**Hand-over after the customer visit: ceiling-mounted laser cutting robot arm**

The customer trims and bevels formed sheet parts. Floor robots block his loading side, so he wants a six-axis arm under his gantry beam, carrying a fibre laser cutting head. We would sell 200 a year.

**Work**
- Reach 1,831 mm from the first axis to the wrist centre; payload 25 kg when other tools are fitted.
- Wrist load moments: 50, 50 and 30 N m on axes 4, 5 and 6.
- Speeds, axes 1 to 6: 210, 210, 265, 420, 420, 720°/s.
- Travel without the head: axis 1 300°, axis 4 360°, axis 6 720°.
- Parts up to 500 x 350 mm; contour repeatable within 0.1 mm. Two shifts.

**Fits to**
- Beam underside 1.58 m above the sheet. Eight M20 holes at (±195, ±140) and (±140, ±195) mm.
- Beam load at most 375 kg. Housing round the mounting at most 650 mm square and 240 mm deep, hose brackets apart.
- His other tools need a 62 mm pilot, eight M4 on a 56 mm circle and a clear 50 mm bore.
- His fibre ends in a QBH plug. Gas 10 bar, water 4 bar, motor supply 400 V, 3 kW average.

**Conditions**
- Fine metal dust and spatter; no dust in the wiring.
- ISO 10218-1: an overrun of axes 1 to 3 at full speed and load must be stopped mechanically.
- Operators change the nozzle and protective window without realigning the beam. Focus adjusts by at least 2.5 mm each way.

**Cost and shop**
- Works cost aim: US$25,000, without controller and laser source.
- We are a machine builder with our own machine shop. We can't grind gear teeth, and our boring heads reach 150 mm deep.

# The design

## What the arm must hold

The worst static case is the arm stretched level with 25 kg, 0.2 m beyond the wrist centre.

- J2, payload: 25 × 9.81 × 1.96 m = 481 N m. I estimate 90 kg of links centred 0.94 m out: 90 × 9.81 × 0.94 = 830 N m. Together about 1,310 N m.
- J3, payload: 25 × 9.81 × 1.12 m = 275 N m, plus an estimated 190 N m of links.
- J1 hangs vertical and carries no gravity torque, only acceleration.

The other large load is an overrun into a stop.

## Links that hang over the sheet

J2 sits 425 mm below the ceiling plate and 75 mm forward of J1. The upper arm is 840 mm long; the forearm axis is offset 215 mm and runs 890 mm to the wrist. Reach is 75 + 840 + √(215² + 890²) = 1,831 mm.

With the upper arm plumb and the forearm level, the nozzle would hang 425 + 840 + 215 + 168 = 1,648 mm down. The sheet is at 1,558 mm, so the arm cuts with its upper arm swung back, by about 12 to 39° over the cutting area.

## Choices that set the layout

| Question | Alternative | Why it loses | Chosen |
|---|---|---|---|
| Harness at J1 | Loop outside | At 150 mm radius, 340° needs 0.89 m of loose cable in the spatter | Through hollow joints |
| J1 drive | Its own smaller reducer | Another reducer, motor and gear pair to buy and stock | Same drive as J2, 400 a year |
| J5 and J6 motors | Behind the elbow | Two concentric shafts over 0.6 m long, and both motors must follow J4 | In the forearm |
| Wrist fork | Two legs | Any second leg stands outside the housing's 54 mm radius, on a side that is otherwise free | One leg |

## Torque and speed, axis by axis

| Axis | Needs, N m | Ratio | Gives, rated / peak | Motor at full speed |
|---|---|---|---|---|
| J1 | acceleration | 141 | 1,321 / 3,003 | 4,950 of 5,000 rpm |
| J2 | 1,310 | 141 | 1,321 / 3,003 | 4,950 of 5,000 |
| J3 | 465 | 133 | 510 / 1,248 | 5,900 of 6,000 |
| J4 | 50, plus about 10 for the one-sided forearm | 67.5 | 60 / 180 | 4,725 of 6,000 |
| J5 | 50, 70 with J6 | 67.5 | 60 / 180 | 4,725 of 6,000 |
| J6 | 30 | 35.3 | 31 / 94 | 4,240 of 6,000, 5,910 with J5 |

Example for J2: 11 N m × 141.3 × 0.85 = 1,321 N m. The large reducer is rated 1,330 N m and the small one 520, each 2.5 times that in starting and stopping. J2's 16 N m brake holds 16 × 141 = 2,260 N m at the joint.

The upper arm is a hollow box about 185 × 87 mm at mid length, with 8 mm walls. The full 3,003 N m there would give 3,003,000 / 170,000 mm³ = 18 MPa, and a J2 stop hit up to three times that.

## Hollow joints with the motor beside the bore

J1 to J3 use bought hollow cycloidal reducers, whose own bearings carry the joints. The J1 and J2 motors stand 78.75 mm off the axis and drive a centre wheel through a 26:100 spur pair. A steel tube with a 37 mm bore leads the harness through; at J3 the bore is 26 mm.

Since we can't grind teeth, each hobbed tooth is thinned by 0.08 mm at module 1.25 and 0.06 mm at module 1. Quenching distortion then doesn't jam the mesh.

## A wrist our boring heads can reach

Spur pairs and bought hypoid sets drive J4 to J6; J6 ends in a bevel pair. The J5 and J6 pinion bearings sit 147 mm deep, just within the boring limit; the plain 34 mm way beyond them runs to 183 mm and must be drilled. Tubular spacers clamp them from the motor plate.

Shims set every hypoid and bevel mesh. At 0.01 mm backlash on the bevel wheel's 40 mm pitch radius, the nozzle, 168 mm off the J6 axis, moves 0.01 × 168 / 40 = 0.04 mm. The J6 spindle keeps the 50 mm bore.

## Stopping an overrun once

On J2 and J3 a steel pin in the upper arm crushes a soft steel tube, on J3 1.5° beyond the range. J2's tube has 225 mm² of section: 225 × 235 MPa = 53 kN. Over 10° at 167 mm radius, that is 29 mm and 1.5 kJ, against an estimated 1.2 kJ. J3's takes about 0.6 kJ against 0.4. On J1 a bolted steel tongue bends, taking an estimated 1.7 kJ against 1.3. These loads count the links' mass at its centre and no motor rotors, so the true margins are smaller. A motor that still pushes adds 3,003 N m × 0.175 rad = 0.5 kJ on J2, so 1.7 against 1.5, and 0.2 kJ on J3. J1's tongue bends under 28 kN at about 149 mm radius, or 4.2 kN m, and so through 1.7 / 4.2 = 0.40 rad. There the motor adds 3,003 N m × 0.40 rad = 1.2 kJ, so 2.5 against 1.7. The tubes must be longer, to crush further at the same force, and the tongue, its bolts and the turret's dog sized anew for all these loads. The tubes and the tongue are replaced after a hit.

J2's stop puts 53 kN × 0.167 m = 8.9 kN m into the base. The base hangs on four M16 bolts in a 280 mm square. With J1 at 45° the pull falls on one of them: 8.9 / 0.396 m across the diagonal = 22 kN, plus 0.6 kN of weight. They engage 21 mm of the 25 mm plate.

## Wires that twist, lines that hang

The harness follows the axes of J1 to J4 and twists by an estimated 600 to 800° per metre. Jacketed cable would not last, so it is fine-stranded PTFE wire and 2 mm screened pairs, greased and loose in a spiral guard. Foam gaskets close the wiring rooms; a plugged bulkhead separates them from the forearm's open mouth. The hood over the J1 and J2 motors stays partly open, though, and the J1 and J2 cable tubes end under it.

Fibre, water, gas and sensor cable hang outside from a spring balancer. The hose conduit has 1,130 mm from hanger to head and the fibre 1,450 mm, so the conduit takes a pull first.

## Keeping the beam true through a nozzle change

The window sits in a drawer held by two M3 screws. Gas presses it onto its ledge: 1.2 × 1 MPa × (10.5 / 4)² = 8 MPa in the glass. A nut holds the ceramic ring, which a spigot centres. The fibre socket slides 2 mm each way; with 100 and 125 mm lenses the focus moves 2 × (125 / 100)² = 3.1 mm. The nozzle is also the probe of the height sensor.

## Pieces and how they are made

| Pieces | Material | Process and what it asks |
|---|---|---|
| Base, turret | Cast iron | Sand cast, milled; draft, 2.5 mm stock, risers on heavy pads |
| Upper arm, elbow, forearm, wrist arm and housing, hood | A356 | Sand cast with cores; wide openings for core supports |
| Centre wheels, pinions, spur wheels | 16MnCr5 | Turned, hobbed, case-hardened, bores ground |
| Spindles, J5 hub, stop pins | 42CrMo4 | Turned; seal lands hardened and ground |
| Cable tubes, J4 bearing housing, clamp ring | C45 | Turned; tubes ground where seals run |
| Motor plates; spacers, J6 cap, core plug | 6061-T6 | Milled; turned |
| Head pieces | 6061-T6; copper nozzle; 303 nut | Turned or milled |
| Ceiling plate, box bars, connector panel; J1 stop | S235; S355 | Laser-cut, drilled |
| Crush tubes | S235 | Turned |
| Box panels; cable brackets | DC01; 304 | Laser-cut, folded |
| Hub caps; flat covers | 3003; 5052 | Spun; laser-cut |
| J4 motor cover | PC | Moulded in a plain two-plate tool |
| Gaskets | Foam, NBR | Laser-cut |

At 200 a year, sand patterns pay where die-casting tools would not, and cores give closed hollow links. Motors, reducers, hypoid and bevel sets, bearings, seals, lenses and sockets are bought.

## Building and servicing it

1. Fit the J1 and J2 drives into the turret, bolt on the base, and hang both on the ceiling plate.
2. Press carrier dowels and stop pins into the bare upper arm, so no pressing force passes through a reducer. Bolt it up through its open hubs.
3. Add the bench-built elbow, then the forearm through its bulkhead, then the shimmed wrist.
4. Thread the harness with each axis at mid-range, close the covers, and fit head and box.

The J1 to J4 motors unbolt from outside once their covers are off; those of J5 and J6 come out with the wrist. The brakes leave with the motors, and the castings have no threads for a brace. So for J2 and J3 the arm is first turned along the beam and hung from it by the elbow and the wrist, in two lifting slings for 500 kg each; links and payload weigh 115 kg. J4 must be turned until its heavy side hangs down. The shoulder cap's user cable parts at a socket.

## Check against the brief

- **Reach:** met, 1,831 mm.
- **Payload:** to be tested. J2's margin at full stretch is under 1 % on estimated masses, so the links' true masses and centres must be worked out first.
- **Wrist moments:** missed on J5 while J6 is fully loaded too; otherwise to be tested. J6's bevel pinion turns about J5's axis, so 30 N m on J6 can add 30 × 27 / 40 = 20 N m to J5's 50, and J5 gives only 60. J5's spur pair must go from 20:30 to 18:32 teeth, a ratio of 80 in all: 1.27 N m × 80 × 0.7 = 71 N m, with the motor at 70 × 80 = 5,600 rpm of 6,000. As modelled, the motors give 60, 60 and 31 N m, all at an assumed gear efficiency of 70 % that must be measured, but J6 has only 1 N m over, J4 has no margin left once it also carries the one-sided forearm, and the bought gear sets' torque ratings are still to be confirmed.
- **Speeds:** met on motor speed, with J5 and J6 together as well; to be tested under full load, where J2 briefly needs 1,310 × 3.67 / 0.85 = 5.7 kW from a 3 kW motor, and J3 465 × 4.63 / 0.85 = 2.5 kW from a 1.4 kW one. The motors' torque curves must show that they can give this at full speed. J6's motor must follow J5, so with the 20:30 spur pair of J4 and J5, and J5 at 420°/s the same way, J6 would reach only about 450°/s. Its own pair has 24:26 teeth: with both axes at full speed its motor needs 4,240 + 70 × 22 × 1.083 = 5,910 rpm of 6,000. The 26 mm pinion has to pass the shaft's tail bearing at 25 mm between centres, so these bearings are 21 mm across; 24 mm would leave no wall.
- **Travel without head:** met; 340, 400 and 900°.
- **Part size and beam height:** to be tested with the lines fitted. They can't follow the full axis ranges, so the controller must keep the head over the table.
- **Repeatability, two-shift harness life:** to be tested, but gear play speaks against 0.1 mm. With the head plumb, hardly any weight loads J1 and J6, so their unground spur pairs can let the nozzle move 0.16 / 62.5 / 36.75 × 1,000 = 0.07 mm at 1 m from J1, and 0.12 / 13 / 22 × 27 / 40 × 168 = 0.05 mm on J6, beside the bevel pair's 0.04 mm. Both spur pairs need less backlash, from bought ground gears or sprung split wheels. The life of reducers, gears and bearings over two shifts isn't shown, and must be calculated for a cutting cycle. J4's two bearings are only 24 mm apart, centre to centre, and belong in that test.
- **No dust in the wiring:** missed. Dust can enter under the hood, and from there through the J1 and J2 cable tubes. The hood must be closed and sealed to the turret and round the user cable that leaves it, and its motors' heat then tested.
- **Beam load:** not shown yet. The estimate is 332 kg, and 357 kg with a full payload, only 18 kg under the limit, so the pieces must be weighed before release.
- **Housing:** met, 580 mm square and 212 mm deep over screw heads. Only the controller keeps the arm off it, and holds J2 between −75° and +95°: the upper arm would touch a corner of the housing near +127°, and along the beam the elbow would meet the beam itself by +115°. The back is bounded too, near −95°: at −100° the upper arm's bow comes up to 425 − 490 × 0.174 − 182 × 0.985 = 161 mm below the ceiling plate, where the housing's corners reach down to 184 mm. Full reach needs +90°, and the cutting area −39°.
- **Beam holes, tool flange, QBH plug:** met, though the head's 4 mm dowel stands 6.5 mm out of the flange and must be pulled for tools without a hole for it.
- **Mechanical stops:** missed. J2's upper arm can strike the housing before it reaches either stop, at 161.5° or −101.5°; J1's tongue takes too little with the motor still pushing, and J3's tube has nothing left for the rotors. Both J2 bumpers must move inward, to 1.5° beyond the controller's limits, so that the arm stands still before +115° and −95°. That leaves 18.5° for the crush, which must be at least 1.2 / (8.9 − 3.0) = 0.20 rad, or 12°, and further for the rotors and the links' spread, which the 1.2 kJ leaves out. The turret has nothing to carry the bumpers there, and needs cast lugs that bear 53 kN. J2's pin may press its aluminium hole beyond yield at the rim, so it must be longer and sit deeper in its post; inspect it after a hit.
- **Focus and window change:** met, 3.1 mm each way.
- **Nozzle change:** to be tested, since only its thread centres the nozzle.
- **Gas and water pressure:** to be tested.
- **Supply:** 400 V met; 3 kW average to be tested on a cutting cycle.
- **Cost:** not costed; quotes for the bought units and our own shop hours have yet to be added up. Shared J1/J2 drives, sand castings, bought gear sets and unground teeth serve it.

Two production risks remain. The upper arm's rear outer bevel may hold a casting void, so the first castings are X-rayed. Some J4 motor plates may need their dowel holes touched with a reamer.

The model that follows doesn't yet have the new stops of J1 to J3, the closed hood, J5's new spur pair or the closer-meshing ones of J1 and J6, and it can't be released without them.

design.py (build123d, millimetres) builds the pieces and their assembly, and ends with product, the parts list, where each made piece names the folder of its shop programs. Its other words: bodies: what moves as one, the first standing still; joins: how the copies of a body hold; joints: a tree, each at 0 in the pose drawn; couples: gears, screws, belts and cables; cables: drawn only; order: each copy with the way it comes from, and how far; show: about six seconds of the product at work; stands: false if it is held, hung or bolted down; mounted: what a wall, door or bench holds; yearly: how many are made in a year; spec: the ratings, loads, sizes and flows of such a product; drives: what moves each axis; tools: tool points with their payload; harnesses: wires and cables with their ends, holds and runs, cut to length; tolerances: datums, sizes and fits that matter, by piece. Part 1 of 5:

FILE: design.py
"""Six-axis arm with a hollow wrist, 25 kg and 1,831 mm, hung from a ceiling box, with a fibre laser cutting head."""

import functools
import math
from typing import NamedTuple

from build123d import *


# ---------------------------------------------------------------- Axes
# Each link has its own frame: x forward, y toward the motors' side, z away from the ceiling.
CEILING_Z = 1558.2  # the nozzle's tip touches the work at z = 0
J2_X, J2_Z, ARM_L, J4_Z, FOREARM_L, FLANGE_X = 75, 425, 840, 215, 890, 90
POSE = {"J1": -38, "J2": -34, "J3": 32, "J4": -7, "J5": -3, "J6": 7}
TRAVEL = {"J1": (-170, 170), "J2": (-75, 95), "J3": (-190, 78), "J4": (-200, 200), "J5": (-180, 180), "J6": (-450, 450)}
BASE = Location(Plane((0, 0, CEILING_Z), x_dir=(0, -1, 0), z_dir=(0, 0, -1)))
TURRET = BASE * Rot(0, 0, POSE["J1"])
ARM = TURRET * Pos(J2_X, 0, J2_Z) * Rot(0, POSE["J2"], 0)
ELBOW = ARM * Pos(0, 0, ARM_L) * Rot(0, POSE["J3"], 0)
FOREARM = ELBOW * Pos(0, 0, J4_Z) * Rot(POSE["J4"], 0, 0)
WRIST = FOREARM * Pos(FOREARM_L, 0, 0) * Rot(0, POSE["J5"], 0)
TOOL = WRIST * Pos(FLANGE_X, 0, 0) * Rot(POSE["J6"], 0, 0)

# ---------------------------------------------------------------- Shop standards
STOCK, DRAFT, LEAD, PLAY = 2.5, 1.5, 0.5, 0.04  # machining stock on castings, draft in degrees, lead-in, play of a pilot
SEAT = 0.1  # a seat that is too wide for the boring head is milled, scatters by about this much, and is so much wider
PIN_FLOAT = 0.5  # how far a dowel may lie off the middle of its slot, either way
SHIM, SQUEEZED = 0.5, 0.8  # a shim is chosen in steps of 0.01 to set a preload or a gear's mesh; what is left of a flat seal's thickness
SPONGE_T, SPONGE_GAP = 1.5, 1  # a gasket of closed-cell foam keeps the cutting dust out of each wiring room; what is left of it under its cover
C = -LEAD  # a corner's third number: a radius, or a chamfer if negative
PITCH = {3: 0.5, 4: 0.7, 5: 0.8, 6: 1, 8: 1.25, 10: 1.5, 12: 1.75, 16: 2}
CORE = {3: 2.5, 4: 3.3, 5: 4.2, 6: 5, 8: 6.8, 10: 8.5, 12: 10.2, 16: 14}
CLEAR = {3: 3.4, 4: 4.5, 5: 5.5, 6: 6.6, 8: 9, 10: 11, 12: 13.5, 16: 18}
HEAD = {3: 5.5, 4: 7, 5: 8.5, 6: 10, 8: 13, 10: 16, 12: 18}
SUNK = {4: (8, 4.4), 5: (10, 5.4), 6: (11, 6.5)}  # counterbores
POINT = math.tan(math.radians(20))  # of a 140 degree drill
CUT = Mode.SUBTRACT
X, Y, Z = Vector(1, 0, 0), Vector(0, 1, 0), Vector(0, 0, 1)
LOW = (Align.CENTER, Align.CENTER, Align.MIN)
piece = functools.cache


def polar(r, angle):
    return r * math.cos(math.radians(angle)), r * math.sin(math.radians(angle))


def ring(pcd, count, start=0):
    return [polar(pcd / 2, start + 360 * k / count) for k in range(count)]


def grid(xs, ys):
    return [(x, y) for x in xs for y in ys]


def plane(origin, normal, x=X):
    return Plane(Vector(origin), x_dir=x, z_dir=normal)


def level(z, way=1):
    return plane((0, 0, z), Z * way)


def flank(y):
    """A plane whose coordinates are x and z; it looks toward -y."""
    return plane((0, y, 0), -Y)


def station(x):
    """A plane whose coordinates are y and z; it looks toward +x."""
    return plane((x, 0, 0), X, Y)


def within(frame, at):
    """The plane at, given in the frame of another plane."""
    return Plane(frame.location * at.location)


def behind(at, depth):
    """The far side of a wall, seen from there: its y runs the other way."""
    return plane(at.origin - at.z_dir * depth, -at.z_dir, at.x_dir)


def mirrored(spots):
    return [(x, -y, *rest) for x, y, *rest in spots]


def box(x0, x1, y0, y1, r=0):
    return [(x0, y0, r), (x1, y0, r), (x1, y1, r), (x0, y1, r)]


def square(size, r=0, x=0, y=0):
    return box(x - size / 2, x + size / 2, y - size / 2, y + size / 2, r)


def fenced(sides):
    """Corners of an outline from its sides: direction of the normal, distance from the origin, radius at the side's end."""
    corners = []
    for (a, p, r), (b, q, _) in zip(sides, sides[1:] + sides[:1]):
        (ax, ay), (bx, by) = polar(1, a), polar(1, b)
        corners.append(((p * by - q * ay) / (ax * by - ay * bx), (q * ax - p * bx) / (ax * by - ay * bx), r))
    return corners


def outline(corners, at=Plane.XY):
    """A closed wire through corners (x, y) or (x, y, radius or chamfer)."""
    turns = []
    for before, here, after in zip(corners[-1:] + corners[:-1], corners, corners[1:] + corners[:1]):
        p, r = Vector(*here[:2]), here[2] if len(here) > 2 else 0
        a, b = (Vector(*before[:2]) - p).normalized(), (Vector(*after[:2]) - p).normalized()
        half = math.radians(a.get_angle(b)) / 2
        if r > 0:
            turns.append([p + a * (r / math.tan(half)), p + (a + b).normalized() * (r / math.sin(half) - r), p + b * (r / math.tan(half))])
        else:
            turns.append([p - a * r, p - b * r] if r else [p])
    turns = [[at.from_local_coords(p) for p in turn] for turn in turns]
    edges = []
    for turn, following in zip(turns, turns[1:] + turns[:1]):
        if len(turn) > 1:
            edges.append(Edge.make_three_point_arc(*turn) if len(turn) == 3 else Edge.make_line(*turn))
        if (turn[-1] - following[0]).length > 1e-6:
            edges.append(Edge.make_line(turn[-1], following[0]))
    return Wire(edges)


def sketch(corners, at=Plane.XY):
    """The face inside those corners, looking the way its plane does."""
    face = Face(outline(corners, at))
    return face if face.normal_at().dot(at.z_dir) > 0 else Face(outline(corners[::-1], at))


def drafted(corners, at, ahead, back):
    """A prism with draft both ways from the parting plane at."""
    with BuildPart(mode=Mode.PRIVATE) as prism:
        extrude(sketch(corners, at), ahead, taper=DRAFT)
        extrude(sketch(mirrored(corners), behind(at, 0)), back, taper=DRAFT)
    return prism.part


def disc(d, at=Plane.XY, x=0, y=0):
    return Face(Wire.make_circle(d / 2, plane(at.from_local_coords((x, y)), at.z_dir, at.x_dir)))


def spun(corners, at=Plane.XY):
    """Half section (r, z) and axis for a revolve about the plane's normal."""
    return Face(outline(corners, plane(at.origin, -at.y_dir, at.x_dir))), Axis(at.origin, at.z_dir)


def band(r0, r1, z0, z1, edge=0):
    return box(r0, r1, z0, z1, edge)


def washer_section(r0, r1, z0, z1):
    """A ring that is chamfered where it goes in first."""
    return [(r0, z0, -0.3), (r1, z0, -0.3), (r1, z1), (r0, z1)]


class Holes(NamedTuple):
    """Like holes in the face at: "plain" (through), "blind", "tapped", "tapped through", "reamed" or "reamed through".
    head is a counterbore (d, depth) or a 90 degree countersink (d,)."""

    at: Plane
    spots: list
    d: float
    depth: float
    kind: str = "plain"
    head: tuple = ()
    fine: float = 0  # the pitch, if it isn't the coarse one

    @property
    def pitch(self):
        return self.fine or PITCH[self.d]

    @property
    def drill(self):
        """Size and full depth of the drilled hole."""
        if self.kind.startswith("tapped"):
            return self.d - self.fine if self.fine else CORE[self.d], self.depth + 3 * self.pitch * (self.kind == "tapped")
        if self.kind.startswith("reamed"):
            return self.d - 0.2, self.depth + 0.55 * (self.kind == "reamed")
        return self.d, self.depth

    @property
    def blind(self):
        return self.kind in ("blind", "tapped", "reamed")

    def places(self, lift=0):
        """Where the screws' heads bear."""
        return [self.at.location * Pos(x, y, lift - (self.head[1] if len(self.head) == 2 else 0)) for x, y in self.spots]

    def cutters(self):
        r, (core, deep) = self.d / 2, self.drill
        mouth = [(r, 0)]
        if self.head:
            wide = self.head[0] / 2
            mouth = [(wide, 0), (wide, -self.head[1]), (r, -self.head[1])] if len(self.head) == 2 else [(wide, 0), (r, r - wide)]
        pilot = [(core / 2, -self.depth), (core / 2, -deep)] if deep > self.depth else []
        face, axis = spun([(0, 0), *mouth, (r, -self.depth), *pilot, (0, -deep - core / 2 * POINT * self.blind)])
        cutter = Solid.revolve(face, 360, axis)
        return [cutter.moved(self.at.location * Pos(x, y)) for x, y in self.spots]

    def threads(self):
        """As a bought unit lists its tapped holes."""
        return [{"male": False, "d": self.d, "pitch": self.pitch, "from": list(self.at.from_local_coords((x, y, 0))),
                 "to": list(self.at.from_local_coords((x, y, -self.depth)))} for x, y in self.spots]


class Bore(NamedTuple):
    """Steps (d, depth) sunk into the face at, each narrower than the last; a third number is the lead-in of a fitting step.
    A first step of depth 0 is a spot face, and above is how far over the face it clears."""

    at: Plane
    steps: list
    above: float = 0

    def cutters(self):
        corners, top = [(0, self.above)], self.above
        for d, depth, *lead in self.steps:
            r = d / 2
            corners += [(r + lead[0], top), (r, top - lead[0])] if lead else [(r, top)]
            corners.append((r, -depth))
            top = -depth
        face, axis = spun([*corners, (0, top)], self.at)
        return [Solid.revolve(face, 360, axis)]


class Pocket(NamedTuple):
    """A milled floor inside corners, depth under the face at; it clears above over that face."""

    at: Plane
    corners: list
    depth: float = 0
    above: float = 0

    def cutters(self):
        return [Solid.extrude(sketch(self.corners, self.at.offset(-self.depth)), self.at.z_dir * (self.depth + self.above))]


class Thread(NamedTuple):
    """A fine thread about the piece's z axis, from its start to its end."""

    male: bool
    d: float
    pitch: float
    start: float
    end: float

    def threads(self):
        return [{"male": self.male, "d": self.d, "pitch": self.pitch, "from": [0, 0, self.start], "to": [0, 0, self.end]}]

    def corners(self, shoulder):
        """Its outline from the start, with a relief groove up to the shoulder."""
        r = self.d / 2
        floor = r - 0.75 * self.pitch if self.male else r + 0.2
        return [(r, self.start, -0.7 * self.pitch if self.male else -0.2), (r, self.end), (floor, self.end), (floor, shoulder)]


def machine(*features):
    """Cuts holes, bores and pockets from the part being built."""
    for feature in features:
        add(feature.cutters(), mode=CUT, clean=False)


def through(at, spots, size, depth, head=()):
    """Clearance holes for screws of that size."""
    return Holes(at, spots, CLEAR[size], depth, "plain", head)


class Sheet(NamedTuple):
    """A flat piece: its outline, thickness, screw holes, round openings (centre, d) and windows."""

    edge: list
    thick: float
    screws: list
    rounds: list = ()
    windows: list = ()
    screw: int = 4

    @property
    def holes(self):
        return through(level(self.thick), self.screws, self.screw, self.thick)

    def build(self):
        extrude(sketch(self.edge), self.thick)
        machine(self.holes, *(Holes(level(self.thick), [at], d, self.thick) for at, d in self.rounds), *(Pocket(level(self.thick), w, self.thick) for w in self.windows))


def pin_slot(at, spot, width, depth):
    """For the second of two dowels that stand opposite each other about the plane's origin: it holds across the line between them and is free along it."""
    centre, half = at.from_local_coords(spot), width / 2
    return Pocket(plane(centre, at.z_dir, centre - at.origin), box(-half - PIN_FLOAT, half + PIN_FLOAT, -half, half, half), depth)


def keyway(shaft_d, width, z0, z1, depth):
    """A round-ended seat for a DIN 6885 key on the +x side of a shaft along z."""
    return Pocket(plane((shaft_d / 2, 0, 0), X, Z), box(z0, z1, -width / 2, width / 2, width / 2), depth)


def flank_points(m, teeth, backlash, addendum=1):
    """(radius, half angle in radians) along an involute flank of 20 degrees, from the root to the tip."""
    pressure = math.radians(20)
    base, root, tip = m * teeth / 2 * math.cos(pressure), m * (teeth / 2 - 1.25), m * (teeth / 2 + addendum)
    involute = lambda a: math.tan(a) - a
    half = lambda r: (math.pi / 2 - backlash / m) / teeth + involute(pressure) - involute(math.acos(min(base / r, 1)))
    low = max(base, root)
    return [(r, half(r)) for r in ([root] if base > root + 0.01 else []) + [low, (low + tip) / 2, tip]]


BACKLASH = 0.04  # off each tooth of a ground gear
HOBBED_BACKLASH = {1: 0.06, 1.25: 0.08}  # by module, for teeth that stay as quenched: a pair's centres may close by 0.16 or 0.22


def gear(m, teeth, z, side=None):
    """The outline of a spur gear at height z, with a tooth on +x."""
    side, edges = side or flank_points(m, teeth, BACKLASH), []
    at = lambda r, a, k: Vector(*polar(r, math.degrees(a) + 360 * k / teeth), z)
    for k in range(teeth):
        up, down = [at(r, -a, k) for r, a in side], [at(r, a, k) for r, a in side[::-1]]
        edges += [Edge.make_line(*up[:2])] * (len(side) > 3) + [Edge.make_three_point_arc(*up[-3:])]
        edges += [Edge.make_three_point_arc(up[-1], at(side[-1][0], 0, k), down[0]), Edge.make_three_point_arc(*down[:3])]
        edges += [Edge.make_line(*down[-2:])] * (len(side) > 3) + [Edge.make_line(down[-1], at(side[0][0], -side[0][1], k + 1))]
    return Face(Wire(edges))


# ---------------------------------------------------------------- Standard parts
SOCKET = {3: 2.5, 4: 3, 5: 4, 6: 5, 8: 6, 10: 8, 12: 10}


def hexagon(flats, z):
    return sketch(ring(flats / math.cos(math.radians(30)), 6), level(z))


@piece
def make_screw(standard, d, length):
    """ISO 4762 cap, ISO 7380 button, ISO 10642 countersunk or ISO 4017 hexagon head; set screw with a flat (ISO 4026) or a cone point (ISO 4027)."""
    r = d / 2
    head, top, key = {"ISO4762": lambda: ([(r, 0), (HEAD[d] / 2, 0), (HEAD[d] / 2, d, -d / 10)], d, SOCKET[d]),
                      "ISO7380": lambda: ([(r, 0), (0.95 * d, 0), (0.95 * d, 0.08 * d), (0.86 * d, 0.22 * d), (0.39 * d, 0.55 * d)], 0.55 * d, SOCKET[d] * 0.8),
                      "ISO10642": lambda: ([(r, r - 1.12 * d), (1.12 * d, 0)], 0, SOCKET[d] * 0.8),
                      "ISO4017": lambda: ([(r, 0)], 0, 0)}.get(standard, lambda: ([(r, 0, -d / 10)], 0, r))()
    tip = [(d / 8, -length), (r, 3 * d / 8 - length)] if standard == "ISO4027" else [(r, -length, -min(0.6, 0.12 * d))]
    with BuildPart() as screw:
        revolve(*spun([(0, -length), *tip, *head, (0, top)]))
        if key:
            extrude(hexagon(key, top), -0.45 * d, mode=CUT)
        else:
            extrude(hexagon(1.5 * d, 0), 0.625 * d)
    return screw.part


@piece
def make_washer(bore, d, thick):
    with BuildPart() as washer:
        revolve(*spun(band(bore / 2, d / 2, 0, thick)))
    return washer.part


@piece
def make_dowel(d, length):
    with BuildPart() as dowel:
        revolve(*spun([(0, 0), (d / 2, 0, -d / 10), (d / 2, length, -d / 10), (0, length)]))
    return dowel.part


@piece
def make_key(width, length):
    """DIN 6885 A: along z, its floor at x = 0."""
    with BuildPart() as key:
        extrude(sketch(box(0, length, -width / 2, width / 2, width / 2), plane((0, 0, 0), X, Z)), width)
    return key.part


@piece
def make_o_ring(bore, cord):
    with BuildPart() as o_ring:
        Torus((bore + cord) / 2, cord / 2)
    return o_ring.part


@piece
def make_seal(shaft, d, width):
    """DIN 3760 lip seal, open toward z = 0."""
    r = shaft / 2
    with BuildPart() as seal:
        revolve(*spun([(d / 2, 0), (d / 2, width), (r + 1, width), (r, 2), (r + 0.8, 1), (r + 2, 1), (r + 2.5, width - 2), (d / 2 - 1.5, width - 2), (d / 2 - 1.5, 0)]))
    return seal.part


@piece
def make_race(bore, d, width, outer):
    """One ring of a rolling bearing; the outer one carries the rolling elements, drawn as one ring."""
    middle, wall = (bore + d) / 4, (d - bore) / 2
    roller, land = min(0.27 * wall, 0.36 * width), 0.15 * wall
    with BuildPart() as race:
        revolve(*spun([(middle + land, 0), (d / 2, 0, -0.6), (d / 2, width, -0.6), (middle + land, width)] if outer else band(bore / 2, middle - land, 0, width, -0.3)))
        with Locations((0, 0, width / 2)):
            Torus(middle, roller if outer else roller + 0.03, mode=Mode.ADD if outer else CUT)
    return race.part


@piece
def make_tapered_race(bore, d, width, outer):
    """The cones or the cups of a preloaded pair of tapered roller bearings, back to back; the cups carry the rollers, drawn as one ring."""
    rib, play = 0.35 * d, 0.03 * outer
    raceway = [(rib + play, 2 + play), (rib - 1 + play, 2 + play), (rib - 3.2 + play, width / 2), (rib - 1 + play, width - 2 - play), (rib + play, width - 2 - play)]
    with BuildPart() as race:
        revolve(*spun([(d / 2, width, -0.6), (d / 2, 0, -0.6), (d / 2 - 2.5, 0), (d / 2 - 3, 2), *raceway, (d / 2 - 3, width - 2), (d / 2 - 2.5, width)] if outer else
                      [(bore / 2, width, -0.6), (bore / 2, 0, -0.6), (rib - 1, 0), *raceway, (rib - 1, width)]))
    return race.part


@piece
def make_lock_nut(d, across, thick):
    """A KM nut; it bears with its face z = thick."""
    with BuildPart() as nut:
        revolve(*spun([(d / 2, 0), (across / 2, 0, C), (across / 2, thick - 2), (0.455 * across, thick), (d / 2, thick)]))
        with PolarLocations(across / 2, 4):
            Box(3 + across / 27, 2.4 + across / 18, 3 * thick, mode=CUT)
    return nut.part


# ---------------------------------------------------------------- Servo motors, with brake and absolute encoder
class Motor(NamedTuple):
    """The flange lies at z = 0, the shaft points to -z."""

    frame: float
    flange: float
    pilot: float
    pcd: float
    screw: int
    body: float  # where the stator, the brake and the encoder's cap end
    brake: float
    cap: float
    brake_d: float
    cap_d: float
    shaft: float
    shoulder: float
    tip: float
    key: tuple  # width, length, depth of its seat
    o_ring: float
    watts: int
    torque: float  # N m without end, at so many amps
    amps: float
    peak: float  # N m, as its amplifier limits it
    rpm: int  # at most
    brake_torque: float
    socket_angle: float = -90

    @property
    def holes(self):
        return through(level(self.flange), ring(self.pcd, 4, 45), self.screw, self.flange)

    @property
    def key_place(self):
        return Pos(self.shaft / 2 - self.key[2], 0, 1 - self.tip)

    @property
    def end_hole(self):
        return Holes(level(-self.tip, -1), [(0, 0)], 5 if self.shaft > 10 else 3, 14 if self.shaft > 10 else 8, "tapped")

    @property
    def sockets(self):
        """Mouths of the power and the encoder socket; both are round and sealed."""
        if self.frame < 100:
            return plane((*polar(24.5, 225), self.brake + 2), Z), plane((*polar(22, 315), self.brake + 2), Z)
        out = Vector(*polar(1, self.socket_angle))
        return [plane(out * r + Z * z, out, Z.cross(out)) for r, z in ((self.frame / 2 + 6, (self.body + self.brake) / 2 - 2), (self.cap_d / 2 + 8, (self.brake + self.cap) / 2))]


PILOT_H, CORD = 3, 2.5
MAIN_MOTOR = Motor(115, 13, 95, 130, 8, 124, 160, 200, 112, 104, 16, 10, 32.5, (5, 18, 3), 60, 3000, 11, 8, 25, 5000, 16, -65)  # its sockets stand clear of a driver on the flange screws
ELBOW_MOTOR = Motor(115, 13, 95, 130, 8, 54, 84, 130, 112, 116, 16, 6, 28.5, (5, 18, 3), 60, 1400, 4.5, 3.9, 11, 6000, 8)
WRIST_MOTOR = Motor(60, 7, 50, 70, 4, 72, 96, 120, 60, 30, 9, 12, 23.5, (3, 10, 1.8), 36, 400, 1.27, 1.4, 3.8, 6000, 1.9)


def motor_body(m, z):
    return sketch(square(m.frame, -0.293 * m.frame), level(z))


@piece
def make_stator(m):
    with BuildPart() as stator:
        extrude(sketch(square(m.frame, -0.07 * m.frame if m.frame > 100 else -2.5)), m.flange)
        extrude(motor_body(m, m.flange), m.body - m.flange)
        revolve(*spun([(0, 0), (m.pilot / 2 - PLAY / 2, 0), (m.pilot / 2 - PLAY / 2, -PILOT_H, C), (0, -PILOT_H)]))
        revolve(*spun(band(m.o_ring / 2, m.o_ring / 2 + 1.3 * CORD, -PILOT_H, 0.8 * CORD - PILOT_H)), mode=CUT)
        neck, air = m.shaft / 2 + 2.03, m.frame / 4 + 0.5
        revolve(*spun([(0, -PILOT_H), (neck, -PILOT_H), (neck, m.flange), (air, m.flange), (air, m.body - 6), (neck, m.body - 6), (neck, m.body), (0, m.body)]), mode=CUT)
        machine(m.holes)
    return stator.part


@piece
def make_rotor(m):
    """Shaft, magnet core, brake disc and code disc."""
    r, neck = m.shaft / 2, m.shaft / 2 + 2
    discs = [(m.frame / 4, m.flange + 0.3, m.body - 6.3), (0.36 * m.brake_d, m.body + 2, m.body + 6), (0.3 * m.cap_d, m.brake + 8, m.brake + 10)]
    with BuildPart() as rotor:
        revolve(*spun([(0, -m.tip), (r, -m.tip, C), (r, -m.shoulder), (neck, -m.shoulder),
                       *(p for wide, z0, z1 in discs for p in ((neck, z0), (wide, z0), (wide, z1), (neck, z1))), (neck, m.brake + 12), (0, m.brake + 12)]))
        machine(keyway(m.shaft, m.key[0], 1 - m.tip, 1 - m.tip + m.key[1], m.key[2]), m.end_hole)
    return rotor.part


@piece
def make_brake(m):
    """Spring-applied, released by a 24 V coil; it carries the power socket."""
    with BuildPart() as brake:
        extrude(disc(m.brake_d, level(m.body)) if m.frame > 100 else motor_body(m, m.body), m.brake - m.body)
        if m.frame > 100:
            extrude(sketch(square(26, 3), m.sockets[0]), m.brake_d / 2 - m.frame / 2 - 10)
        else:
            extrude(disc(14, m.sockets[0]), -12)
        room, neck = 0.36 * m.brake_d + 1, m.shaft / 2 + 3
        revolve(*spun([(0, m.body), (room, m.body), (room, m.body + 6.5), (neck, m.body + 6.5), (neck, m.brake), (0, m.brake)]), mode=CUT)
    return brake.part


@piece
def make_encoder(m):
    r = m.cap_d / 2
    with BuildPart() as encoder:
        revolve(*spun([(0, m.brake), (r, m.brake), (r, m.brake + 7), (r - 2, m.brake + 8), (0.92 * r, m.cap - 3, 0.16 * r), (0.5 * r, m.cap - 3), (0.46 * r, m.cap), (0, m.cap)]))
        if m.frame > 100:
            extrude(sketch(square(20, 3), m.sockets[1]), -16)
        else:
            extrude([disc(10, m.sockets[1]), sketch([(3, 3), (-3, -3), (-9, 3), (-3, 9)], m.sockets[1])], -2)
        extrude(disc(0.64 * m.cap_d, level(m.brake)), 14, mode=CUT)
    return encoder.part


# ---------------------------------------------------------------- Main drives: hollow two-stage cycloidal reducers
PINS, SUN_TEETH, PLANET_TEETH = 52, 48, 33
REDUCTION = 1 + PINS * PLANET_TEETH / SUN_TEETH
MODULE, WHEEL_W = 1.25, 14  # of the motor's pinion and the centre wheel
RECESS, BEARING_W, SEAL_W, MOTOR_THREAD = 3, 7, 7, 14


class Drive(NamedTuple):
    """z runs from the carrier's face toward the motor, x toward the motor's axis."""

    m: float
    flange_d: float
    case_d: float
    case_pcd: float
    case_screw: int
    face: float  # where the motor's housing meets the case's flange
    carrier_d: float
    carrier_pcd: float
    carrier_screw: int
    plate: float
    disc: float
    length: float
    pin_circle: float
    pin_d: float
    throw: float
    neck: float  # the input sleeve, its bearing, the cable tube and its seal
    bearing_d: float
    tube_d: float
    tube_bore: float
    seal_d: float
    tube_end: float  # the tube lines the whole way, up to the motor's flange or into the harness's room
    wheel_pcd: float
    wheel_teeth: int
    pinion_teeth: int
    motor_z: float
    motor: Motor
    torque: int  # N m without end; it bears 2.5 times that in starting and stopping

    crank_r = property(lambda d: d.m * (SUN_TEETH + PLANET_TEETH) / 2)
    offset = property(lambda d: MODULE * (d.wheel_teeth + d.pinion_teeth) / 2)
    ratio = property(lambda d: REDUCTION * d.wheel_teeth / d.pinion_teeth)
    flange_z = property(lambda d: 5 + d.case_screw)
    disc_z = property(lambda d: (d.plate + 1, d.plate + d.disc + 2))
    hold_z = property(lambda d: d.plate + 2 * d.disc + 3)
    wheel_z = property(lambda d: d.length + 12)
    bearing_z = property(lambda d: d.wheel_z + WHEEL_W + 2)
    seal_z = property(lambda d: d.bearing_z + BEARING_W + 0.5)
    o_ring_z = property(lambda d: d.face + 6)
    case_spots = property(lambda d: ring(d.case_pcd, 12, 15))
    carrier_spots = property(lambda d: [polar(d.carrier_pcd / 2, a + b) for a in (60, 180, 300) for b in (-20, 0, 20)])
    dowel_spot = property(lambda d: [polar(d.carrier_pcd / 2 + 4, 20)])
    case_holes = property(lambda d: through(level(d.flange_z, -1), mirrored(d.case_spots), d.case_screw, d.face - d.flange_z))
    carrier_taps = property(lambda d: Holes(level(0, -1), mirrored(d.carrier_spots), d.carrier_screw, 1.5 * d.carrier_screw + 1, "tapped"))
    tube_holes = property(lambda d: through(level(4, -1), ring(d.tube_d + 12, 3), 4, 4))
    tube_taps = property(lambda d: Holes(level(8, -1), ring(d.tube_d + 12, 3), 4, 7, "tapped"))
    wheel_holes = property(lambda d: through(level(d.wheel_z + WHEEL_W), ring(d.wheel_pcd, 6), 4, WHEEL_W, SUNK[4]))
    wheel_taps = property(lambda d: Holes(level(d.wheel_z), ring(d.wheel_pcd, 6), 4, 7.5, "tapped"))


LARGE = Drive(1.5, 245, 212, 229, 8, 29, 176, 144, 12, 21, 12, 66, 98, 7, 1.4, 50, 65, 42, 37, 55, 117.5, 62, 100, 26, 118, MAIN_MOTOR, 1330)
SMALL = Drive(1.125, 186, 160, 173, 6, 24, 132, 108, 10, 18, 12, 58, 74, 5, 1, 35, 47, 30, 26, 40, 104.5, 46, 69, 19, 164, ELBOW_MOTOR, 520)
DOWEL_D, DOWEL_L = 6, 20
CARRIER_POSITION = 0.08  # the zone in which a carrier's pilot and its pin hole lie


def main_bearings(d):
    return [(0, 0, d.plate - 8), (0, 0, d.hold_z + 7)]


@piece
def make_reducer_case(d):
    """With its ring of pins and its two angular bearings."""
    inner, outer = d.carrier_d / 2 + 1, (d.case_d - PLAY) / 2
    with BuildPart() as case:
        revolve(*spun([(inner, 5), (outer, 5), (outer, d.flange_z), (d.flange_d / 2, d.flange_z, C), (d.flange_d / 2, d.face, C), (outer, d.face), (outer, d.length, -1),
                       (inner, d.length), (inner, d.hold_z), (d.pin_circle, d.hold_z), (d.pin_circle, d.plate), (inner, d.plate)]))
        revolve(*spun(band(d.case_d / 2 - 2.5, d.case_d / 2, d.o_ring_z - 2, d.o_ring_z + 2)), mode=CUT)
        with Locations(level(d.plate)), PolarLocations(d.pin_circle, PINS):
            Cylinder(d.pin_d / 2, d.hold_z - d.plate, align=LOW)
        with Locations(*main_bearings(d)):
            Torus(d.carrier_d / 2 + 0.5, 4)
        machine(d.case_holes)
    return case.part


def posts(d, z, room=0):
    """The carrier's three posts, which pass through windows in the discs."""
    s, faces = d.m / 1.5, []
    for a in (60, 180, 300):
        r0, r1 = 44 * s - room, 83 * s + room
        corners = [(r0, -7 * s - room, 5 * s + room), (r1, -30 * s - 1.8 * room, 9 * s + room), (r1, 30 * s + 1.8 * room, 9 * s + room), (r0, 7 * s + room, 5 * s + room)]
        faces.append(sketch(corners, plane((0, 0, z), Z, Vector(*polar(1, a)))))
    return faces


@piece
def make_reducer_carrier(d):
    r, hollow = (d.carrier_d - PLAY) / 2, d.tube_d / 2 + PLAY / 2
    with BuildPart() as carrier:
        revolve(*spun([(hollow + 11, 0), (r, 0, C), (r, d.plate), (hollow, d.plate), (hollow, 8), (hollow + 11, 8)]))
        extrude(posts(d, d.plate), d.hold_z - d.plate)
        revolve(*spun(band(d.neck / 2 + 0.03, r, d.hold_z, d.length)))
        with Locations(*main_bearings(d)):
            Torus(d.carrier_d / 2 + 0.5, 4.04, mode=CUT)
        with Locations(level(6)), PolarLocations(d.crank_r, 3):
            Cylinder(8 * d.m + 0.03, d.length, align=LOW, mode=CUT)
        machine(d.carrier_taps, d.tube_taps, Holes(level(0, -1), mirrored(d.dowel_spot), DOWEL_D, 10, "reamed"))
    return carrier.part


@piece
def make_reducer_crank(d):
    """Two opposed eccentrics and a planet gear."""
    with BuildPart() as crank:
        extrude(disc(16 * d.m, level(6.2)), d.length - 4.2)
        extrude(disc(24 * d.m, level(d.plate + 0.2), d.throw), d.disc + 1.3)
        extrude(disc(24 * d.m, level(d.disc_z[1] - 0.5), -d.throw), d.disc + 1.3)
        extrude(gear(d.m, PLANET_TEETH, d.length + 2), 8)
    return crank.part


@piece
def make_reducer_disc(d, second):
    """51 lobes on the parallel of an epitrochoid, eight arcs to a lobe; the second disc runs half a lobe behind."""
    e, z, points = -d.throw if second else d.throw, d.disc_z[second], []
    for k in range(16 * (PINS - 1) + 1):
        t = 360 * k / (16 * (PINS - 1))
        path, normal = (Vector(*polar(d.pin_circle, t), z) - Vector(*polar(e * n, PINS * t)) for n in (1, PINS))
        points.append(path - Vector(normal.X, normal.Y).normalized() * (d.pin_d / 2 + 0.12))
    with BuildPart() as lobed:
        extrude(Face(Wire([Edge.make_three_point_arc(*points[k:k + 3]) for k in range(0, len(points) - 1, 2)])), d.disc, dir=Z)
        extrude([*posts(d, z, d.throw + 0.5), disc(d.tube_d + 6, level(z)), *(disc(24 * d.m + 0.06, level(z), *p) for p in ring(2 * d.crank_r, 3))], d.disc, mode=CUT)
    return lobed.part


@piece
def make_reducer_sleeve(d):
    """The hollow input shaft with the sun gear."""
    with BuildPart() as sleeve:
        extrude(gear(d.m, SUN_TEETH, d.length + 0.3), d.wheel_z - d.length - 0.3)
        revolve(*spun([(0, d.hold_z + 1), (d.neck / 2, d.hold_z + 1), (d.neck / 2, d.bearing_z + BEARING_W, C), (0, d.bearing_z + BEARING_W)]))
        extrude(disc(d.tube_d + 1.5), d.motor_z, mode=CUT)
        machine(d.wheel_taps)
    return sleeve.part


def centre_wheel_profile(d):
    bore, tip, top = d.neck / 2, MODULE * (d.wheel_teeth / 2 + 1), d.wheel_z + WHEEL_W
    return [(bore, d.wheel_z, -0.3), (tip, d.wheel_z), (tip, top), (bore + 1.3, top), (bore + 1.3, d.bearing_z), (bore, d.bearing_z, -0.3)]


@piece
def make_centre_wheel(d):
    with BuildPart() as wheel:
        hobbed(centre_wheel_profile(d), MODULE, d.wheel_teeth, d.wheel_z, d.wheel_z + WHEEL_W)
        machine(d.wheel_holes)
    return wheel.part


def cable_tube_profile(d):
    r, bore = d.tube_d / 2, d.tube_bore / 2
    return [(bore, 4, 3), (r + 10.5, 4, C), (r + 10.5, 8), (r, 8), (r, d.tube_end, -0.7), (bore, d.tube_end, r - bore - 0.8)]


@piece
def make_cable_tube(d):
    with BuildPart() as tube:
        revolve(*spun(cable_tube_profile(d)))
        machine(d.tube_holes)
    return tube.part


# Pinions, in their motor's frame. Each sits against the shaft's shoulder on a key and is drawn on by an end screw.
KEY_TOP = {16: 10.3, 12: 7.8, 9: 5.9}  # DIN 6885: from the axis to the top of the hub's keyway
MAIN_TEETH_Z = (LARGE.wheel_z - 1 - LARGE.motor_z, LARGE.wheel_z + WHEEL_W + 1 - LARGE.motor_z)
MAIN_SEAT_Z = -MAIN_MOTOR.tip - 0.5
MAIN_TIP, ELBOW_TIP = (MODULE * (d.pinion_teeth / 2 + 1) for d in (LARGE, SMALL))
MAIN_PINION = [(8, -MAIN_MOTOR.shoulder, C), (13.25, -MAIN_MOTOR.shoulder, C), (13.25, MAIN_TEETH_Z[1]), (MAIN_TIP, MAIN_TEETH_Z[1]),
               (MAIN_TIP, MAIN_TEETH_Z[0]), (10.5, MAIN_TEETH_Z[0]), (10.5, MAIN_SEAT_Z), (8, MAIN_SEAT_Z)]
ELBOW_TEETH_Z = (SMALL.wheel_z - 1 - SMALL.motor_z, SMALL.wheel_z + WHEEL_W + 1 - SMALL.motor_z)
ELBOW_SEAT_Z = -ELBOW_MOTOR.tip - 8.5
PINION_BEARING, PINION_BEARING_Z = (30, 47, 9), ELBOW_TEETH_Z[1] + 14  # a 6906 carries the long pinion of J3, just clear of the hob's run-out
PINION_SHOULDER = PINION_BEARING_Z + PINION_BEARING[2]
UNDERCUT_R, UNDERCUT_Z = KEY_TOP[16] + 0.4, -ELBOW_MOTOR.tip - 4  # the slotting tool of its blind keyway runs out in this groove
ELBOW_PINION = [(8, -ELBOW_MOTOR.shoulder, C), (17, -ELBOW_MOTOR.shoulder, C), (17, PINION_SHOULDER), (PINION_BEARING[0] / 2, PINION_SHOULDER), (PINION_BEARING[0] / 2, PINION_BEARING_Z, C),
                (10, PINION_BEARING_Z), (10, ELBOW_TEETH_Z[1]), (ELBOW_TIP, ELBOW_TEETH_Z[1]),
                (ELBOW_TIP, ELBOW_TEETH_Z[0]), (5, ELBOW_TEETH_Z[0]), (5, ELBOW_SEAT_Z), (2.75, ELBOW_SEAT_Z), (2.75, UNDERCUT_Z),
                (UNDERCUT_R, UNDERCUT_Z), (UNDERCUT_R, -ELBOW_MOTOR.tip), (8, -ELBOW_MOTOR.tip)]
ELBOW_KEYWAY = (UNDERCUT_Z + 2, -ELBOW_MOTOR.shoulder)


def broach(shaft, width, z0, z1):
    return sketch(box(0, KEY_TOP[shaft], -width / 2, width / 2), level(z0)), z1 - z0


def hobbed(profile, m, teeth, z0, z1):
    """Within a part: a turned blank, with teeth from z0 to z1 on the step that has their tip radius."""
    tip = m * (teeth / 2 + 1)
    revolve(*spun([(tip + 0.5, *p[1:]) if abs(p[0] - tip) < 1e-6 else p for p in profile]))
    extrude(Face(Wire.make_circle(tip + 1, level(z0)), [gear(m, teeth, z0, flank_points(m, teeth, HOBBED_BACKLASH[m])).outer_wire()]), z1 - z0, dir=Z, mode=CUT)


@piece
def make_main_pinion():
    with BuildPart() as pinion:
        hobbed(MAIN_PINION, MODULE, LARGE.pinion_teeth, *MAIN_TEETH_Z)
        extrude(*broach(16, 5, MAIN_TEETH_Z[0], -MAIN_MOTOR.shoulder), mode=CUT)
    return pinion.part


@piece
def make_elbow_pinion():
    with BuildPart() as pinion:
        hobbed(ELBOW_PINION, MODULE, SMALL.pinion_teeth, *ELBOW_TEETH_Z)
        extrude(*broach(16, 5, *ELBOW_KEYWAY), mode=CUT)
    return pinion.part


def gear_case_room(d):
    """The cored room for the reducer, its planets and the centre wheel, from the core's print on."""
    planets, wheel = d.crank_r + d.m * (PLANET_TEETH / 2 + 1) + 4, MODULE * (d.wheel_teeth / 2 + 1) + 4
    seat, floor = d.case_d / 2 - STOCK, d.length + 1 - STOCK
    return [(0, d.face - 40), (seat, d.face - 40), (seat, floor), (planets, floor), (planets, d.wheel_z + 1, 2), (wheel, d.wheel_z + 1), (wheel, d.bearing_z + 1, 2), (0, d.bearing_z + 1)]


def gear_case(d, frame, spot_d, above, end):
    """What is machined from the reducer's side: face, pilot bore and screws; seats for the bearing and the seal, and the cables' way."""
    face = within(frame, level(d.face, -1))
    inner = within(frame, level(d.bearing_z + 1, -1))
    return [Bore(face, [(spot_d, 0), (d.case_d + SEAT, d.length + 1 - d.face, 1)], above),
            Bore(inner, [(d.bearing_d, BEARING_W - 1, LEAD), (d.seal_d, BEARING_W + SEAL_W - 0.5, LEAD), (d.tube_d + 2, end - d.bearing_z)]),
            Holes(face, mirrored(d.case_spots), d.case_screw, 2 * d.case_screw + 2.5, "tapped")]


def motor_seat(d, frame, kind="tapped"):
    """What is machined from the motor's side: pad, pilot bore and screws, the seat of the long pinion's bearing, and the pinion's way,
    which is bored with the pilot bore and is the datum of the gear case."""
    face, m = within(frame, plane((d.offset, 0, d.motor_z), Z)), d.motor
    way = [(38 if d is LARGE else 34, d.motor_z - d.wheel_z + 3, LEAD)]
    seat = [(PINION_BEARING[1], 0.5 - PINION_BEARING_Z, LEAD)] * (d is SMALL)
    return [Pocket(face, square(m.frame + 3, 22) if d is LARGE else square(m.frame + 7, 20), above=STOCK + 1),
            Bore(face, [(m.pilot, PILOT_H, LEAD), *seat, *way]), Holes(face, m.holes.spots, m.screw, MOTOR_THREAD, kind)]


def carrier_pin(d, frame):
    """The dowel is pressed into the bare link, and the carrier slips over it."""
    return Holes(frame, d.dowel_spot, DOWEL_D, 11, "reamed")


def carrier_seat(d, frame, wall, spot_d, above):
    """The face and the recess of the link that the carrier turns, with its dowel, a relief over the cable tube's screws and the cables' way."""
    face = within(frame, level(RECESS))
    return [Bore(face, [(spot_d, 0), (d.carrier_d + SEAT, RECESS, LEAD), (d.tube_d + 25, RECESS + 2), (d.tube_d + 10, RECESS + wall + 5)], above),
            carrier_pin(d, frame)]


HARD_WASHER = {10: (10.5, 18, 1.6), 12: (13, 20, 2)}  # ISO 7092, 300 HV


def carrier_holes(d, frame, wall):
    """From inside that link, with spot faces in its wall for the bolts' washers."""
    return through(within(frame, level(-wall - 3, -1)), mirrored(d.carrier_spots), d.carrier_screw, wall + 3, (HARD_WASHER[d.carrier_screw][1] + 1.5, 3))


# ---------------------------------------------------------------- Ceiling box
BOX, BOX_H, BOX_T, BOX_BEND, BOX_RIM, BOX_TOP = 580, 184, 2, 3, 46, 70
PLATE_T, BOX_ROOF = 25, 0  # the plate is the box's lid: the panels are screwed to it from below, and its whole top bears on the beam
BAR_Y, BAR_W, BAR_T = 164, 20, 6
FOOT, FOOT_T, FOOT_BOLTS = 343, 24, grid((-140, 140), (-140, 140))
FOOT_BOLT_L, FOOT_WASHER = 45, (17, 30, 3)  # M16: 21 of it go into the plate, and its tip stays 4 from the beam
FOOT_PINS, FOOT_PIN_D = [(-90, 150), (90, -150)], 10
PANEL_SCREW_X, PANEL_SCREW_Y = BOX / 2 - 58, (-190, 0, 190)
BAR_SCREW_X = BOX / 2 - BOX_RIM / 2
QUARTERS = [Rot(0, 0, 90 * k) for k in range(4)]
BEAM_HOLES = grid((-195, 195), (-140, 140)) + grid((-140, 140), (-195, 195))  # for M20 bolts into the beam, with a socket wrench's room beside the foot
BEAM_HOLE_D, PLATE_EDGE = 22, square(BOX, BOX_BEND + BOX_T)
PLATE_HOLES = [Holes(level(0), FOOT_BOLTS, 16, PLATE_T, "tapped through"), Holes(level(0), FOOT_PINS, FOOT_PIN_D, 10, "reamed"),
               Holes(level(0), [tuple((q * Pos(PANEL_SCREW_X, y)).position)[:2] for q in QUARTERS for y in PANEL_SCREW_Y], 6, 12, "tapped"), Holes(level(0), BEAM_HOLES, BEAM_HOLE_D, PLATE_T)]


@piece
def make_ceiling_plate():
    with BuildPart() as plate:
        extrude(sketch(PLATE_EDGE), -PLATE_T)
        machine(*PLATE_HOLES)
    return plate.part


PANEL_TOP_HOLES = through(level(BOX_ROOF + BOX_T), [(PANEL_SCREW_X, y) for y in PANEL_SCREW_Y], 6, BOX_T)
PANEL_RIM_HOLES = through(level(BOX_H), grid([BAR_SCREW_X], (-BAR_Y, BAR_Y)), 5, BOX_T)
PANEL_HALF = BOX / 2 - BOX_T  # the four panels meet corner to corner


def mitre(inset):
    """Half the length of a panel's flange so far in from the box's side."""
    return min(BOX / 2 - inset - 0.5, PANEL_HALF - BOX_BEND - 0.5)


@piece
def make_box_panel():
    x, t, r = BOX / 2, BOX_T, BOX_BEND
    with BuildPart() as panel:
        extrude(sketch([(x - BOX_TOP, BOX_ROOF), (x, BOX_ROOF, r + t), (x, BOX_H, r + t), (x - BOX_RIM, BOX_H), (x - BOX_RIM, BOX_H - t), (x - t, BOX_H - t, r),
                        (x - t, BOX_ROOF + t, r), (x - BOX_TOP, BOX_ROOF + t)], flank(0)), PANEL_HALF, both=True)
        for way in (1, -1):
            corner = [(x - BOX_TOP - 1, way * mitre(BOX_TOP + 1)), (x - r - t, way * mitre(r + t)), (x + 1, way * mitre(r + t)), (x + 1, way * x), (x - BOX_TOP - 1, way * x)]
            extrude([sketch(corner, level(BOX_ROOF)), sketch(corner, level(BOX_H - r - t))], r + t, mode=CUT)
        machine(PANEL_TOP_HOLES, PANEL_RIM_HOLES)
    return panel.part


CABLE_WINDOW, PACK_BRACKET = box(-110, 110, 15, 120, 10), plane((BOX / 2, -85, 150), X, Y)
BRACKET_SCREWS = grid([-19], (-7, 7))
PACK_HOLES = through(PACK_BRACKET, BRACKET_SCREWS, 5, BOX_T)


@piece
def make_rear_panel():
    """Its window lets the controller's cables in and the encoders' cells out; it carries the hose pack's bracket."""
    with BuildPart() as panel:
        add(make_box_panel())
        extrude(sketch(CABLE_WINDOW, station(BOX / 2)), -BOX_T, mode=CUT)
        machine(PACK_HOLES)
    return panel.part


BAR_HALF = BOX / 2 - 10
BAR_HOLES = Holes(level(BAR_T), grid((-BAR_SCREW_X, BAR_SCREW_X), [0]), 5, BAR_T, "tapped through")


@piece
def make_box_bar():
    with BuildPart() as bar:
        extrude(sketch(box(-BAR_HALF, BAR_HALF, -BAR_W / 2, BAR_W / 2, 2)), BAR_T)
        machine(BAR_HOLES)
    return bar.part


# ---------------------------------------------------------------- Base
J1_Z, J1_WALL, BASE_H = 200, 24, 226
BASE_REAR, SKIRT_D = -185, 249
J1_CARRIER = level(J1_Z)
STOP_ANGLE = 70  # of the turret's dog; the J1 stop stands opposite
# The stop is a long steel tongue, bolted to a pad of the base. In an overrun it bends edgewise under 28 kN and takes 1.7 kJ,
# more than the stretched arm brings at full speed and load, but too little if the motor still pushes; it is then replaced
STOP_PAD, STOP_PAD_R, STOP_T = plane((0, 0, 10), Z, Vector(*polar(1, STOP_ANGLE + 180))), 143, 16
STOP_Z, STOP_FOOT, STOP_ROOT, STOP_TIP = 96, (61, 20), 20, (6, 121)  # its bolts' height on the pad; from there, the corners of its foot and its tip
STOP_FACE = within(STOP_PAD, plane((STOP_PAD_R - STOP_Z * math.tan(math.radians(1)), 0, STOP_Z), X.rotate(Axis.Y, -1), Y))
STOP_SIDE = [(STOP_FOOT[0], -STOP_FOOT[1], 8), (*STOP_FOOT, 8), (STOP_ROOT, STOP_FOOT[1], 8), (*STOP_TIP, 3)]
STOP_EDGE = STOP_SIDE + [(-x, y, r) for x, y, r in STOP_SIDE[::-1]]
STOP_HOLES = through(level(STOP_T), grid((-42, 42), [0]), 16, STOP_T)
STOP_TAPS = Holes(STOP_FACE, STOP_HOLES.spots, 16, 40, "tapped through")
SOCKET_FACE = plane((BASE_REAR, 0, 0), -X, -Y)  # its coordinates are -y and z
WINDOW = box(-92, 92, 24, 106, 10)
SOCKET_SCREWS = grid((-101, 0, 101), (15, 115))
STAY_D, HORN_L = 12, 22  # the harness is tied to horns on cast stays


def horn(foot, along, side):
    """Its origin is where the tie lies, its z runs along the horn and its y along the stay."""
    return plane(foot, along, side).offset(HORN_L)


def stay(at, half):
    """Within a core's part: the stay and its horn."""
    r = STAY_D / 2
    extrude(disc(STAY_D + 1, within(at, plane((0, 0, -HORN_L), Y))), half, both=True, mode=CUT)
    revolve(*spun([(0, -HORN_L), (r, -HORN_L), (r, 14, 4), (0, 14)], at), mode=CUT)


BASE_HORN = horn((-44, 0, 70), (1, 0, 1), (-1, 0, 1))
EARTH_LUG_T = 10  # an earth screw sits on a cast lug in the mouth of each casting's window


def earth_hole(window, x, y, sunk):
    return Holes(window.offset(-sunk), [(x, y)], 4, EARTH_LUG_T, "tapped through")


def earth_lug(hole, toward):
    """Within a core's part: the lug, which runs from its hole toward the window's edge."""
    at = plane(hole.places()[0].position, hole.at.z_dir, hole.at.from_local_coords(toward) - hole.at.origin)
    extrude(sketch(box(-7, 14, -7, 7, 6), at), -EARTH_LUG_T, mode=CUT)


BASE_EARTH = earth_hole(SOCKET_FACE, -40, 32, 36)
SOLE, SOLE_PINS, SOLE_PIN_DEPTH = level(0, -1), mirrored(FOOT_PINS), 12  # one dowel of the ceiling plate enters a reamed hole, the other a slot
BASE_SOLE = [Pocket(SOLE, box(BASE_REAR - 30, FOOT / 2 + 30, -FOOT / 2 - 30, FOOT / 2 + 30), above=STOCK + 1),
             Holes(SOLE, SOLE_PINS[:1], FOOT_PIN_D, SOLE_PIN_DEPTH, "reamed"), pin_slot(SOLE, SOLE_PINS[1], FOOT_PIN_D + PLAY, SOLE_PIN_DEPTH),
             carrier_holes(LARGE, J1_CARRIER, J1_WALL)]
FOOT_HOLES = through(level(FOOT_T), FOOT_BOLTS, 16, FOOT_T, (34, 3))
BASE_TOP = [*carrier_seat(LARGE, J1_CARRIER, J1_WALL, SKIRT_D, BASE_H - J1_Z - RECESS), FOOT_HOLES]
# Drains of the skirt and jacking holes in the foot, by which the casting is held on the mill, and holes for lifting eyes.
# Those that lead into the wiring room are plugged
DRAINS = Holes(level(J1_Z + RECESS + STOCK), ring(196, 6, 30), 8, J1_WALL + RECESS + STOCK + 3, "tapped through")
JACKS = Holes(level(FOOT_T), mirrored(FOOT_PINS) + grid([150], (-90, 90)), 8, FOOT_T + STOCK, "tapped through")
EYES = Holes(station(138), grid((-45, 45), (48, 98)), 8, 28, "tapped through")
BASE_BACK = [Pocket(SOCKET_FACE, box(-140, 140, -30, 160), above=STOCK + 4), Holes(SOCKET_FACE, SOCKET_SCREWS, 4, 9, "tapped")]

@piece
def base_body():
    """As cast, and solid."""
    with BuildPart() as body:
        extrude(sketch(square(FOOT, 28), level(-STOCK)), FOOT_T + STOCK, taper=DRAFT)
        revolve(*spun([(0, 5), (153, 5), (152.5, FOOT_T + 0.5), (146, FOOT_T + 6, 8), (133, 140, 100), (130.5, BASE_H, 2), (SKIRT_D / 2 - 2, BASE_H),
                       (SKIRT_D / 2 - 4, J1_Z + RECESS + STOCK, 4), (0, J1_Z + RECESS + STOCK)]))
        extrude(sketch(box(BASE_REAR - STOCK - 3.4, -40, -113, 113, 6), level(-STOCK)), 128, taper=DRAFT)
        extrude(sketch(box(90, STOP_PAD_R, -STOP_FOOT[0] - 3, STOP_FOOT[0] + 3, 5), STOP_PAD), STOP_Z + STOP_FOOT[1], taper=1)
    return body.part


@piece
def base_room():
    with BuildPart() as room:
        revolve(*spun([(0, -40), (129, -40), (129, 20, 30), (116, 135, 60), (114, J1_Z - J1_WALL - 2, 10), (0, J1_Z - J1_WALL - 2)]))
        extrude(sketch(WINDOW, SOCKET_FACE.offset(40)), -150)
        stay(BASE_HORN, 150)
        earth_lug(BASE_EARTH, (0, -1))
    return room.part


@piece
def make_base():
    with BuildPart() as base:
        add(base_body())
        add(base_room(), mode=CUT)
        machine(*BASE_SOLE, *BASE_TOP, *BASE_BACK, DRAINS, JACKS, EYES, STOP_TAPS, BASE_EARTH)
    return base.part


@piece
def make_j1_stop():
    with BuildPart() as stop:
        extrude(sketch(STOP_EDGE), STOP_T)
        machine(STOP_HOLES)
    return stop.part


# Connector panel, with the encoder board behind it and the battery box before it; in the frame of SOCKET_FACE
PANEL_T, PANEL_EDGE = 5, box(-108, 108, 8, 122, 4)
PANEL_FRONT = level(PANEL_T)
POWER_AT, SIGNAL_AT, BATTERY_AT, BOARD_AT = (-66, 65), (-20, 65), (48, 65), (46, 65)
POWER_CUT = box(POWER_AT[0] - 17.5, POWER_AT[0] + 17.5, POWER_AT[1] - 32.5, POWER_AT[1] + 32.5, 2)
POWER_SCREWS = grid((-16, 16), (-41.5, 41.5))  # size 10 B: 83 x 32
SIGNAL_D, USER_D, BATTERY_WAY = 20, 16, (BATTERY_AT[0] - 18, BATTERY_AT[1] - 20)
ENCODER_BOARD, BOARD_T, STANDOFF_H = (84, 76), 1.6, 12
ENCODER_BOARD_HOLES = tuple(grid((-38, 38), (-34, 34)))
PANEL_HOLES = through(PANEL_FRONT, SOCKET_SCREWS, 4, PANEL_T)
POWER_TAPS = Holes(PANEL_FRONT, [(POWER_AT[0] + x, POWER_AT[1] + y) for x, y in POWER_SCREWS], 4, PANEL_T, "tapped through")
BATTERY_TAPS = Holes(PANEL_FRONT, grid((BATTERY_AT[0] - 35, BATTERY_AT[0] + 35), [BATTERY_AT[1]]), 4, PANEL_T, "tapped through")
BOARD_TAPS = Holes(PANEL_FRONT, [(BOARD_AT[0] + x, BOARD_AT[1] + y) for x, y in ENCODER_BOARD_HOLES], 3, PANEL_T, "tapped through")
PANEL_EARTH, LUG_T, LOCK_WASHER_T = Holes(level(0, -1), [(-14, -37)], 4, PANEL_T, "tapped through"), 0.8, 0.5
EARTH_BAR_AT, EARTH_BAR_H, EARTH_BAR_FOOT, EARTH_BAR_SCREWS, EARTH_POLES = (-41.5, 65), 12, 3, grid([0], (-35.5, 35.5)), grid([0], [5.2 * (k - 5.5) for k in range(12)])
EARTH_BAR_TAPS = Holes(PANEL_FRONT, [(EARTH_BAR_AT[0] + x, EARTH_BAR_AT[1] + y) for x, y in EARTH_BAR_SCREWS], 3, PANEL_T, "tapped through")
PANEL_GASKET = Sheet(PANEL_EDGE, SPONGE_T, SOCKET_SCREWS, windows=[WINDOW])
PANEL_ROUNDS = [(SIGNAL_AT, SIGNAL_D + 0.4), (BATTERY_WAY, 12)]


@piece
def make_connector_panel():
    with BuildPart() as panel:
        extrude(sketch(PANEL_EDGE), PANEL_T)
        extrude([sketch(POWER_CUT), *(disc(d, Plane.XY, *at) for at, d in PANEL_ROUNDS)], PANEL_T, mode=CUT)
        machine(PANEL_HOLES, POWER_TAPS, BATTERY_TAPS, BOARD_TAPS, EARTH_BAR_TAPS, PANEL_EARTH)
    return panel.part


def make_gasket(sheet):
    with BuildPart() as gasket:
        sheet.build()
    return gasket.part


@piece
def make_earth_bar():
    """A row of push-in terminals on one brass bar."""
    with BuildPart() as bar:
        extrude(sketch(box(-5, 5, -39.5, 39.5, 2)), EARTH_BAR_FOOT)
        extrude(sketch(box(-5, 5, -32, 32)), EARTH_BAR_H)
        machine(through(level(EARTH_BAR_FOOT), EARTH_BAR_SCREWS, 3, EARTH_BAR_FOOT))
    return bar.part


POWER_FLANGE, POWER_BACK = 4, 14
# Seen from behind: module A for 500 V, module B for 160 V, and the frame's two earth terminals, which mate first
POWER_MODULES = [box(-15, 15, -22, 7, 1), box(-15, 15, 8, 22, 1), square(7, 1, 0, -27.5), square(7, 1, 0, 27.5)]
POWER_POLES = {"A": grid(range(-12, 13, 6), range(-18, 4, 7)), "B": grid(range(-10, 11, 4), (11, 15, 19))[:17], "PE": grid([0], (-27.5, 27.5))}


@piece
def make_power_socket():
    """Bulkhead housing of size 10 B with modules for the phases and the brakes, and earth terminals on their frame."""
    with BuildPart() as socket:
        extrude(sketch(box(-21.5, 21.5, -46.5, 46.5, 4)), POWER_FLANGE)
        extrude(sketch(box(-19, 19, -36.5, 36.5, 4)), 27)
        extrude(sketch(box(-16, 16, -33.5, 33.5, 2), level(12)), 15, mode=CUT)
        extrude(sketch(box(-17, 17, -32, 32, 2)), 4 - POWER_BACK)
        extrude([sketch(module, level(0, -1)) for module in POWER_MODULES], POWER_BACK)
        machine(through(level(POWER_FLANGE), POWER_SCREWS, 4, POWER_FLANGE))
    return socket.part


@piece
def make_round_socket(d, flange, front, back):
    """A round panel socket with its thread toward -z."""
    with BuildPart() as socket:
        revolve(*spun([(0, -back), (d / 2, -back, C), (d / 2, 0), (flange / 2, 0), (flange / 2, 3, C), (d / 2 + 1, 3), (d / 2 + 1, front, C), (d / 2 - 1, front), (d / 2 - 1, front - 1), (0, front - 1)]))
    return socket.part


@piece
def make_thin_nut(d, flats, thick):
    with BuildPart() as nut:
        extrude(hexagon(flats, 0), thick)
        extrude(disc(d), thick, mode=CUT)
    return nut.part


@piece
def make_battery_box():
    """Four C cells under a screw cap."""
    with BuildPart() as case:
        extrude(sketch(box(-41, 41, -12, 12, 5)), 3)
        extrude(sketch(square(58, 13)), 56)
        extrude(sketch(square(60, 14), level(56)), 8)
        machine(through(level(3), grid((-35, 35), [0]), 4, 3))
    return case.part


STANDOFF_TAP = Holes(level(STANDOFF_H), [(0, 0)], 3, 6, "tapped")


@piece
def make_standoff():
    with BuildPart() as standoff:
        extrude(hexagon(5.5, 0), STANDOFF_H)
        extrude(disc(3), -3)
        machine(STANDOFF_TAP)
    return standoff.part


@piece
def make_board(size, holes):
    with BuildPart() as board:
        extrude(sketch(box(-size[0] / 2, size[0] / 2, -size[1] / 2, size[1] / 2)), BOARD_T)
        machine(Holes(level(BOARD_T), holes, 3.2, BOARD_T))
    return board.part


# ---------------------------------------------------------------- Stops of J2 and J3
# A steel pin in the upper arm meets a bumper beyond each end of the range. A bumper is a soft steel tube that is crushed
J2_STOP_ENDS = (-100, 160)  # J2's bumpers stand just beyond these; the controller turns it back earlier, clear of the ceiling box and the beam
STOP_PIN_D, STOP_PIN_L, OVERRUN, CRUSH_ANGLE, BUMPER_FLOOR, BUMPER_THREAD = 36, 65, 1.5, 10, 5, 13
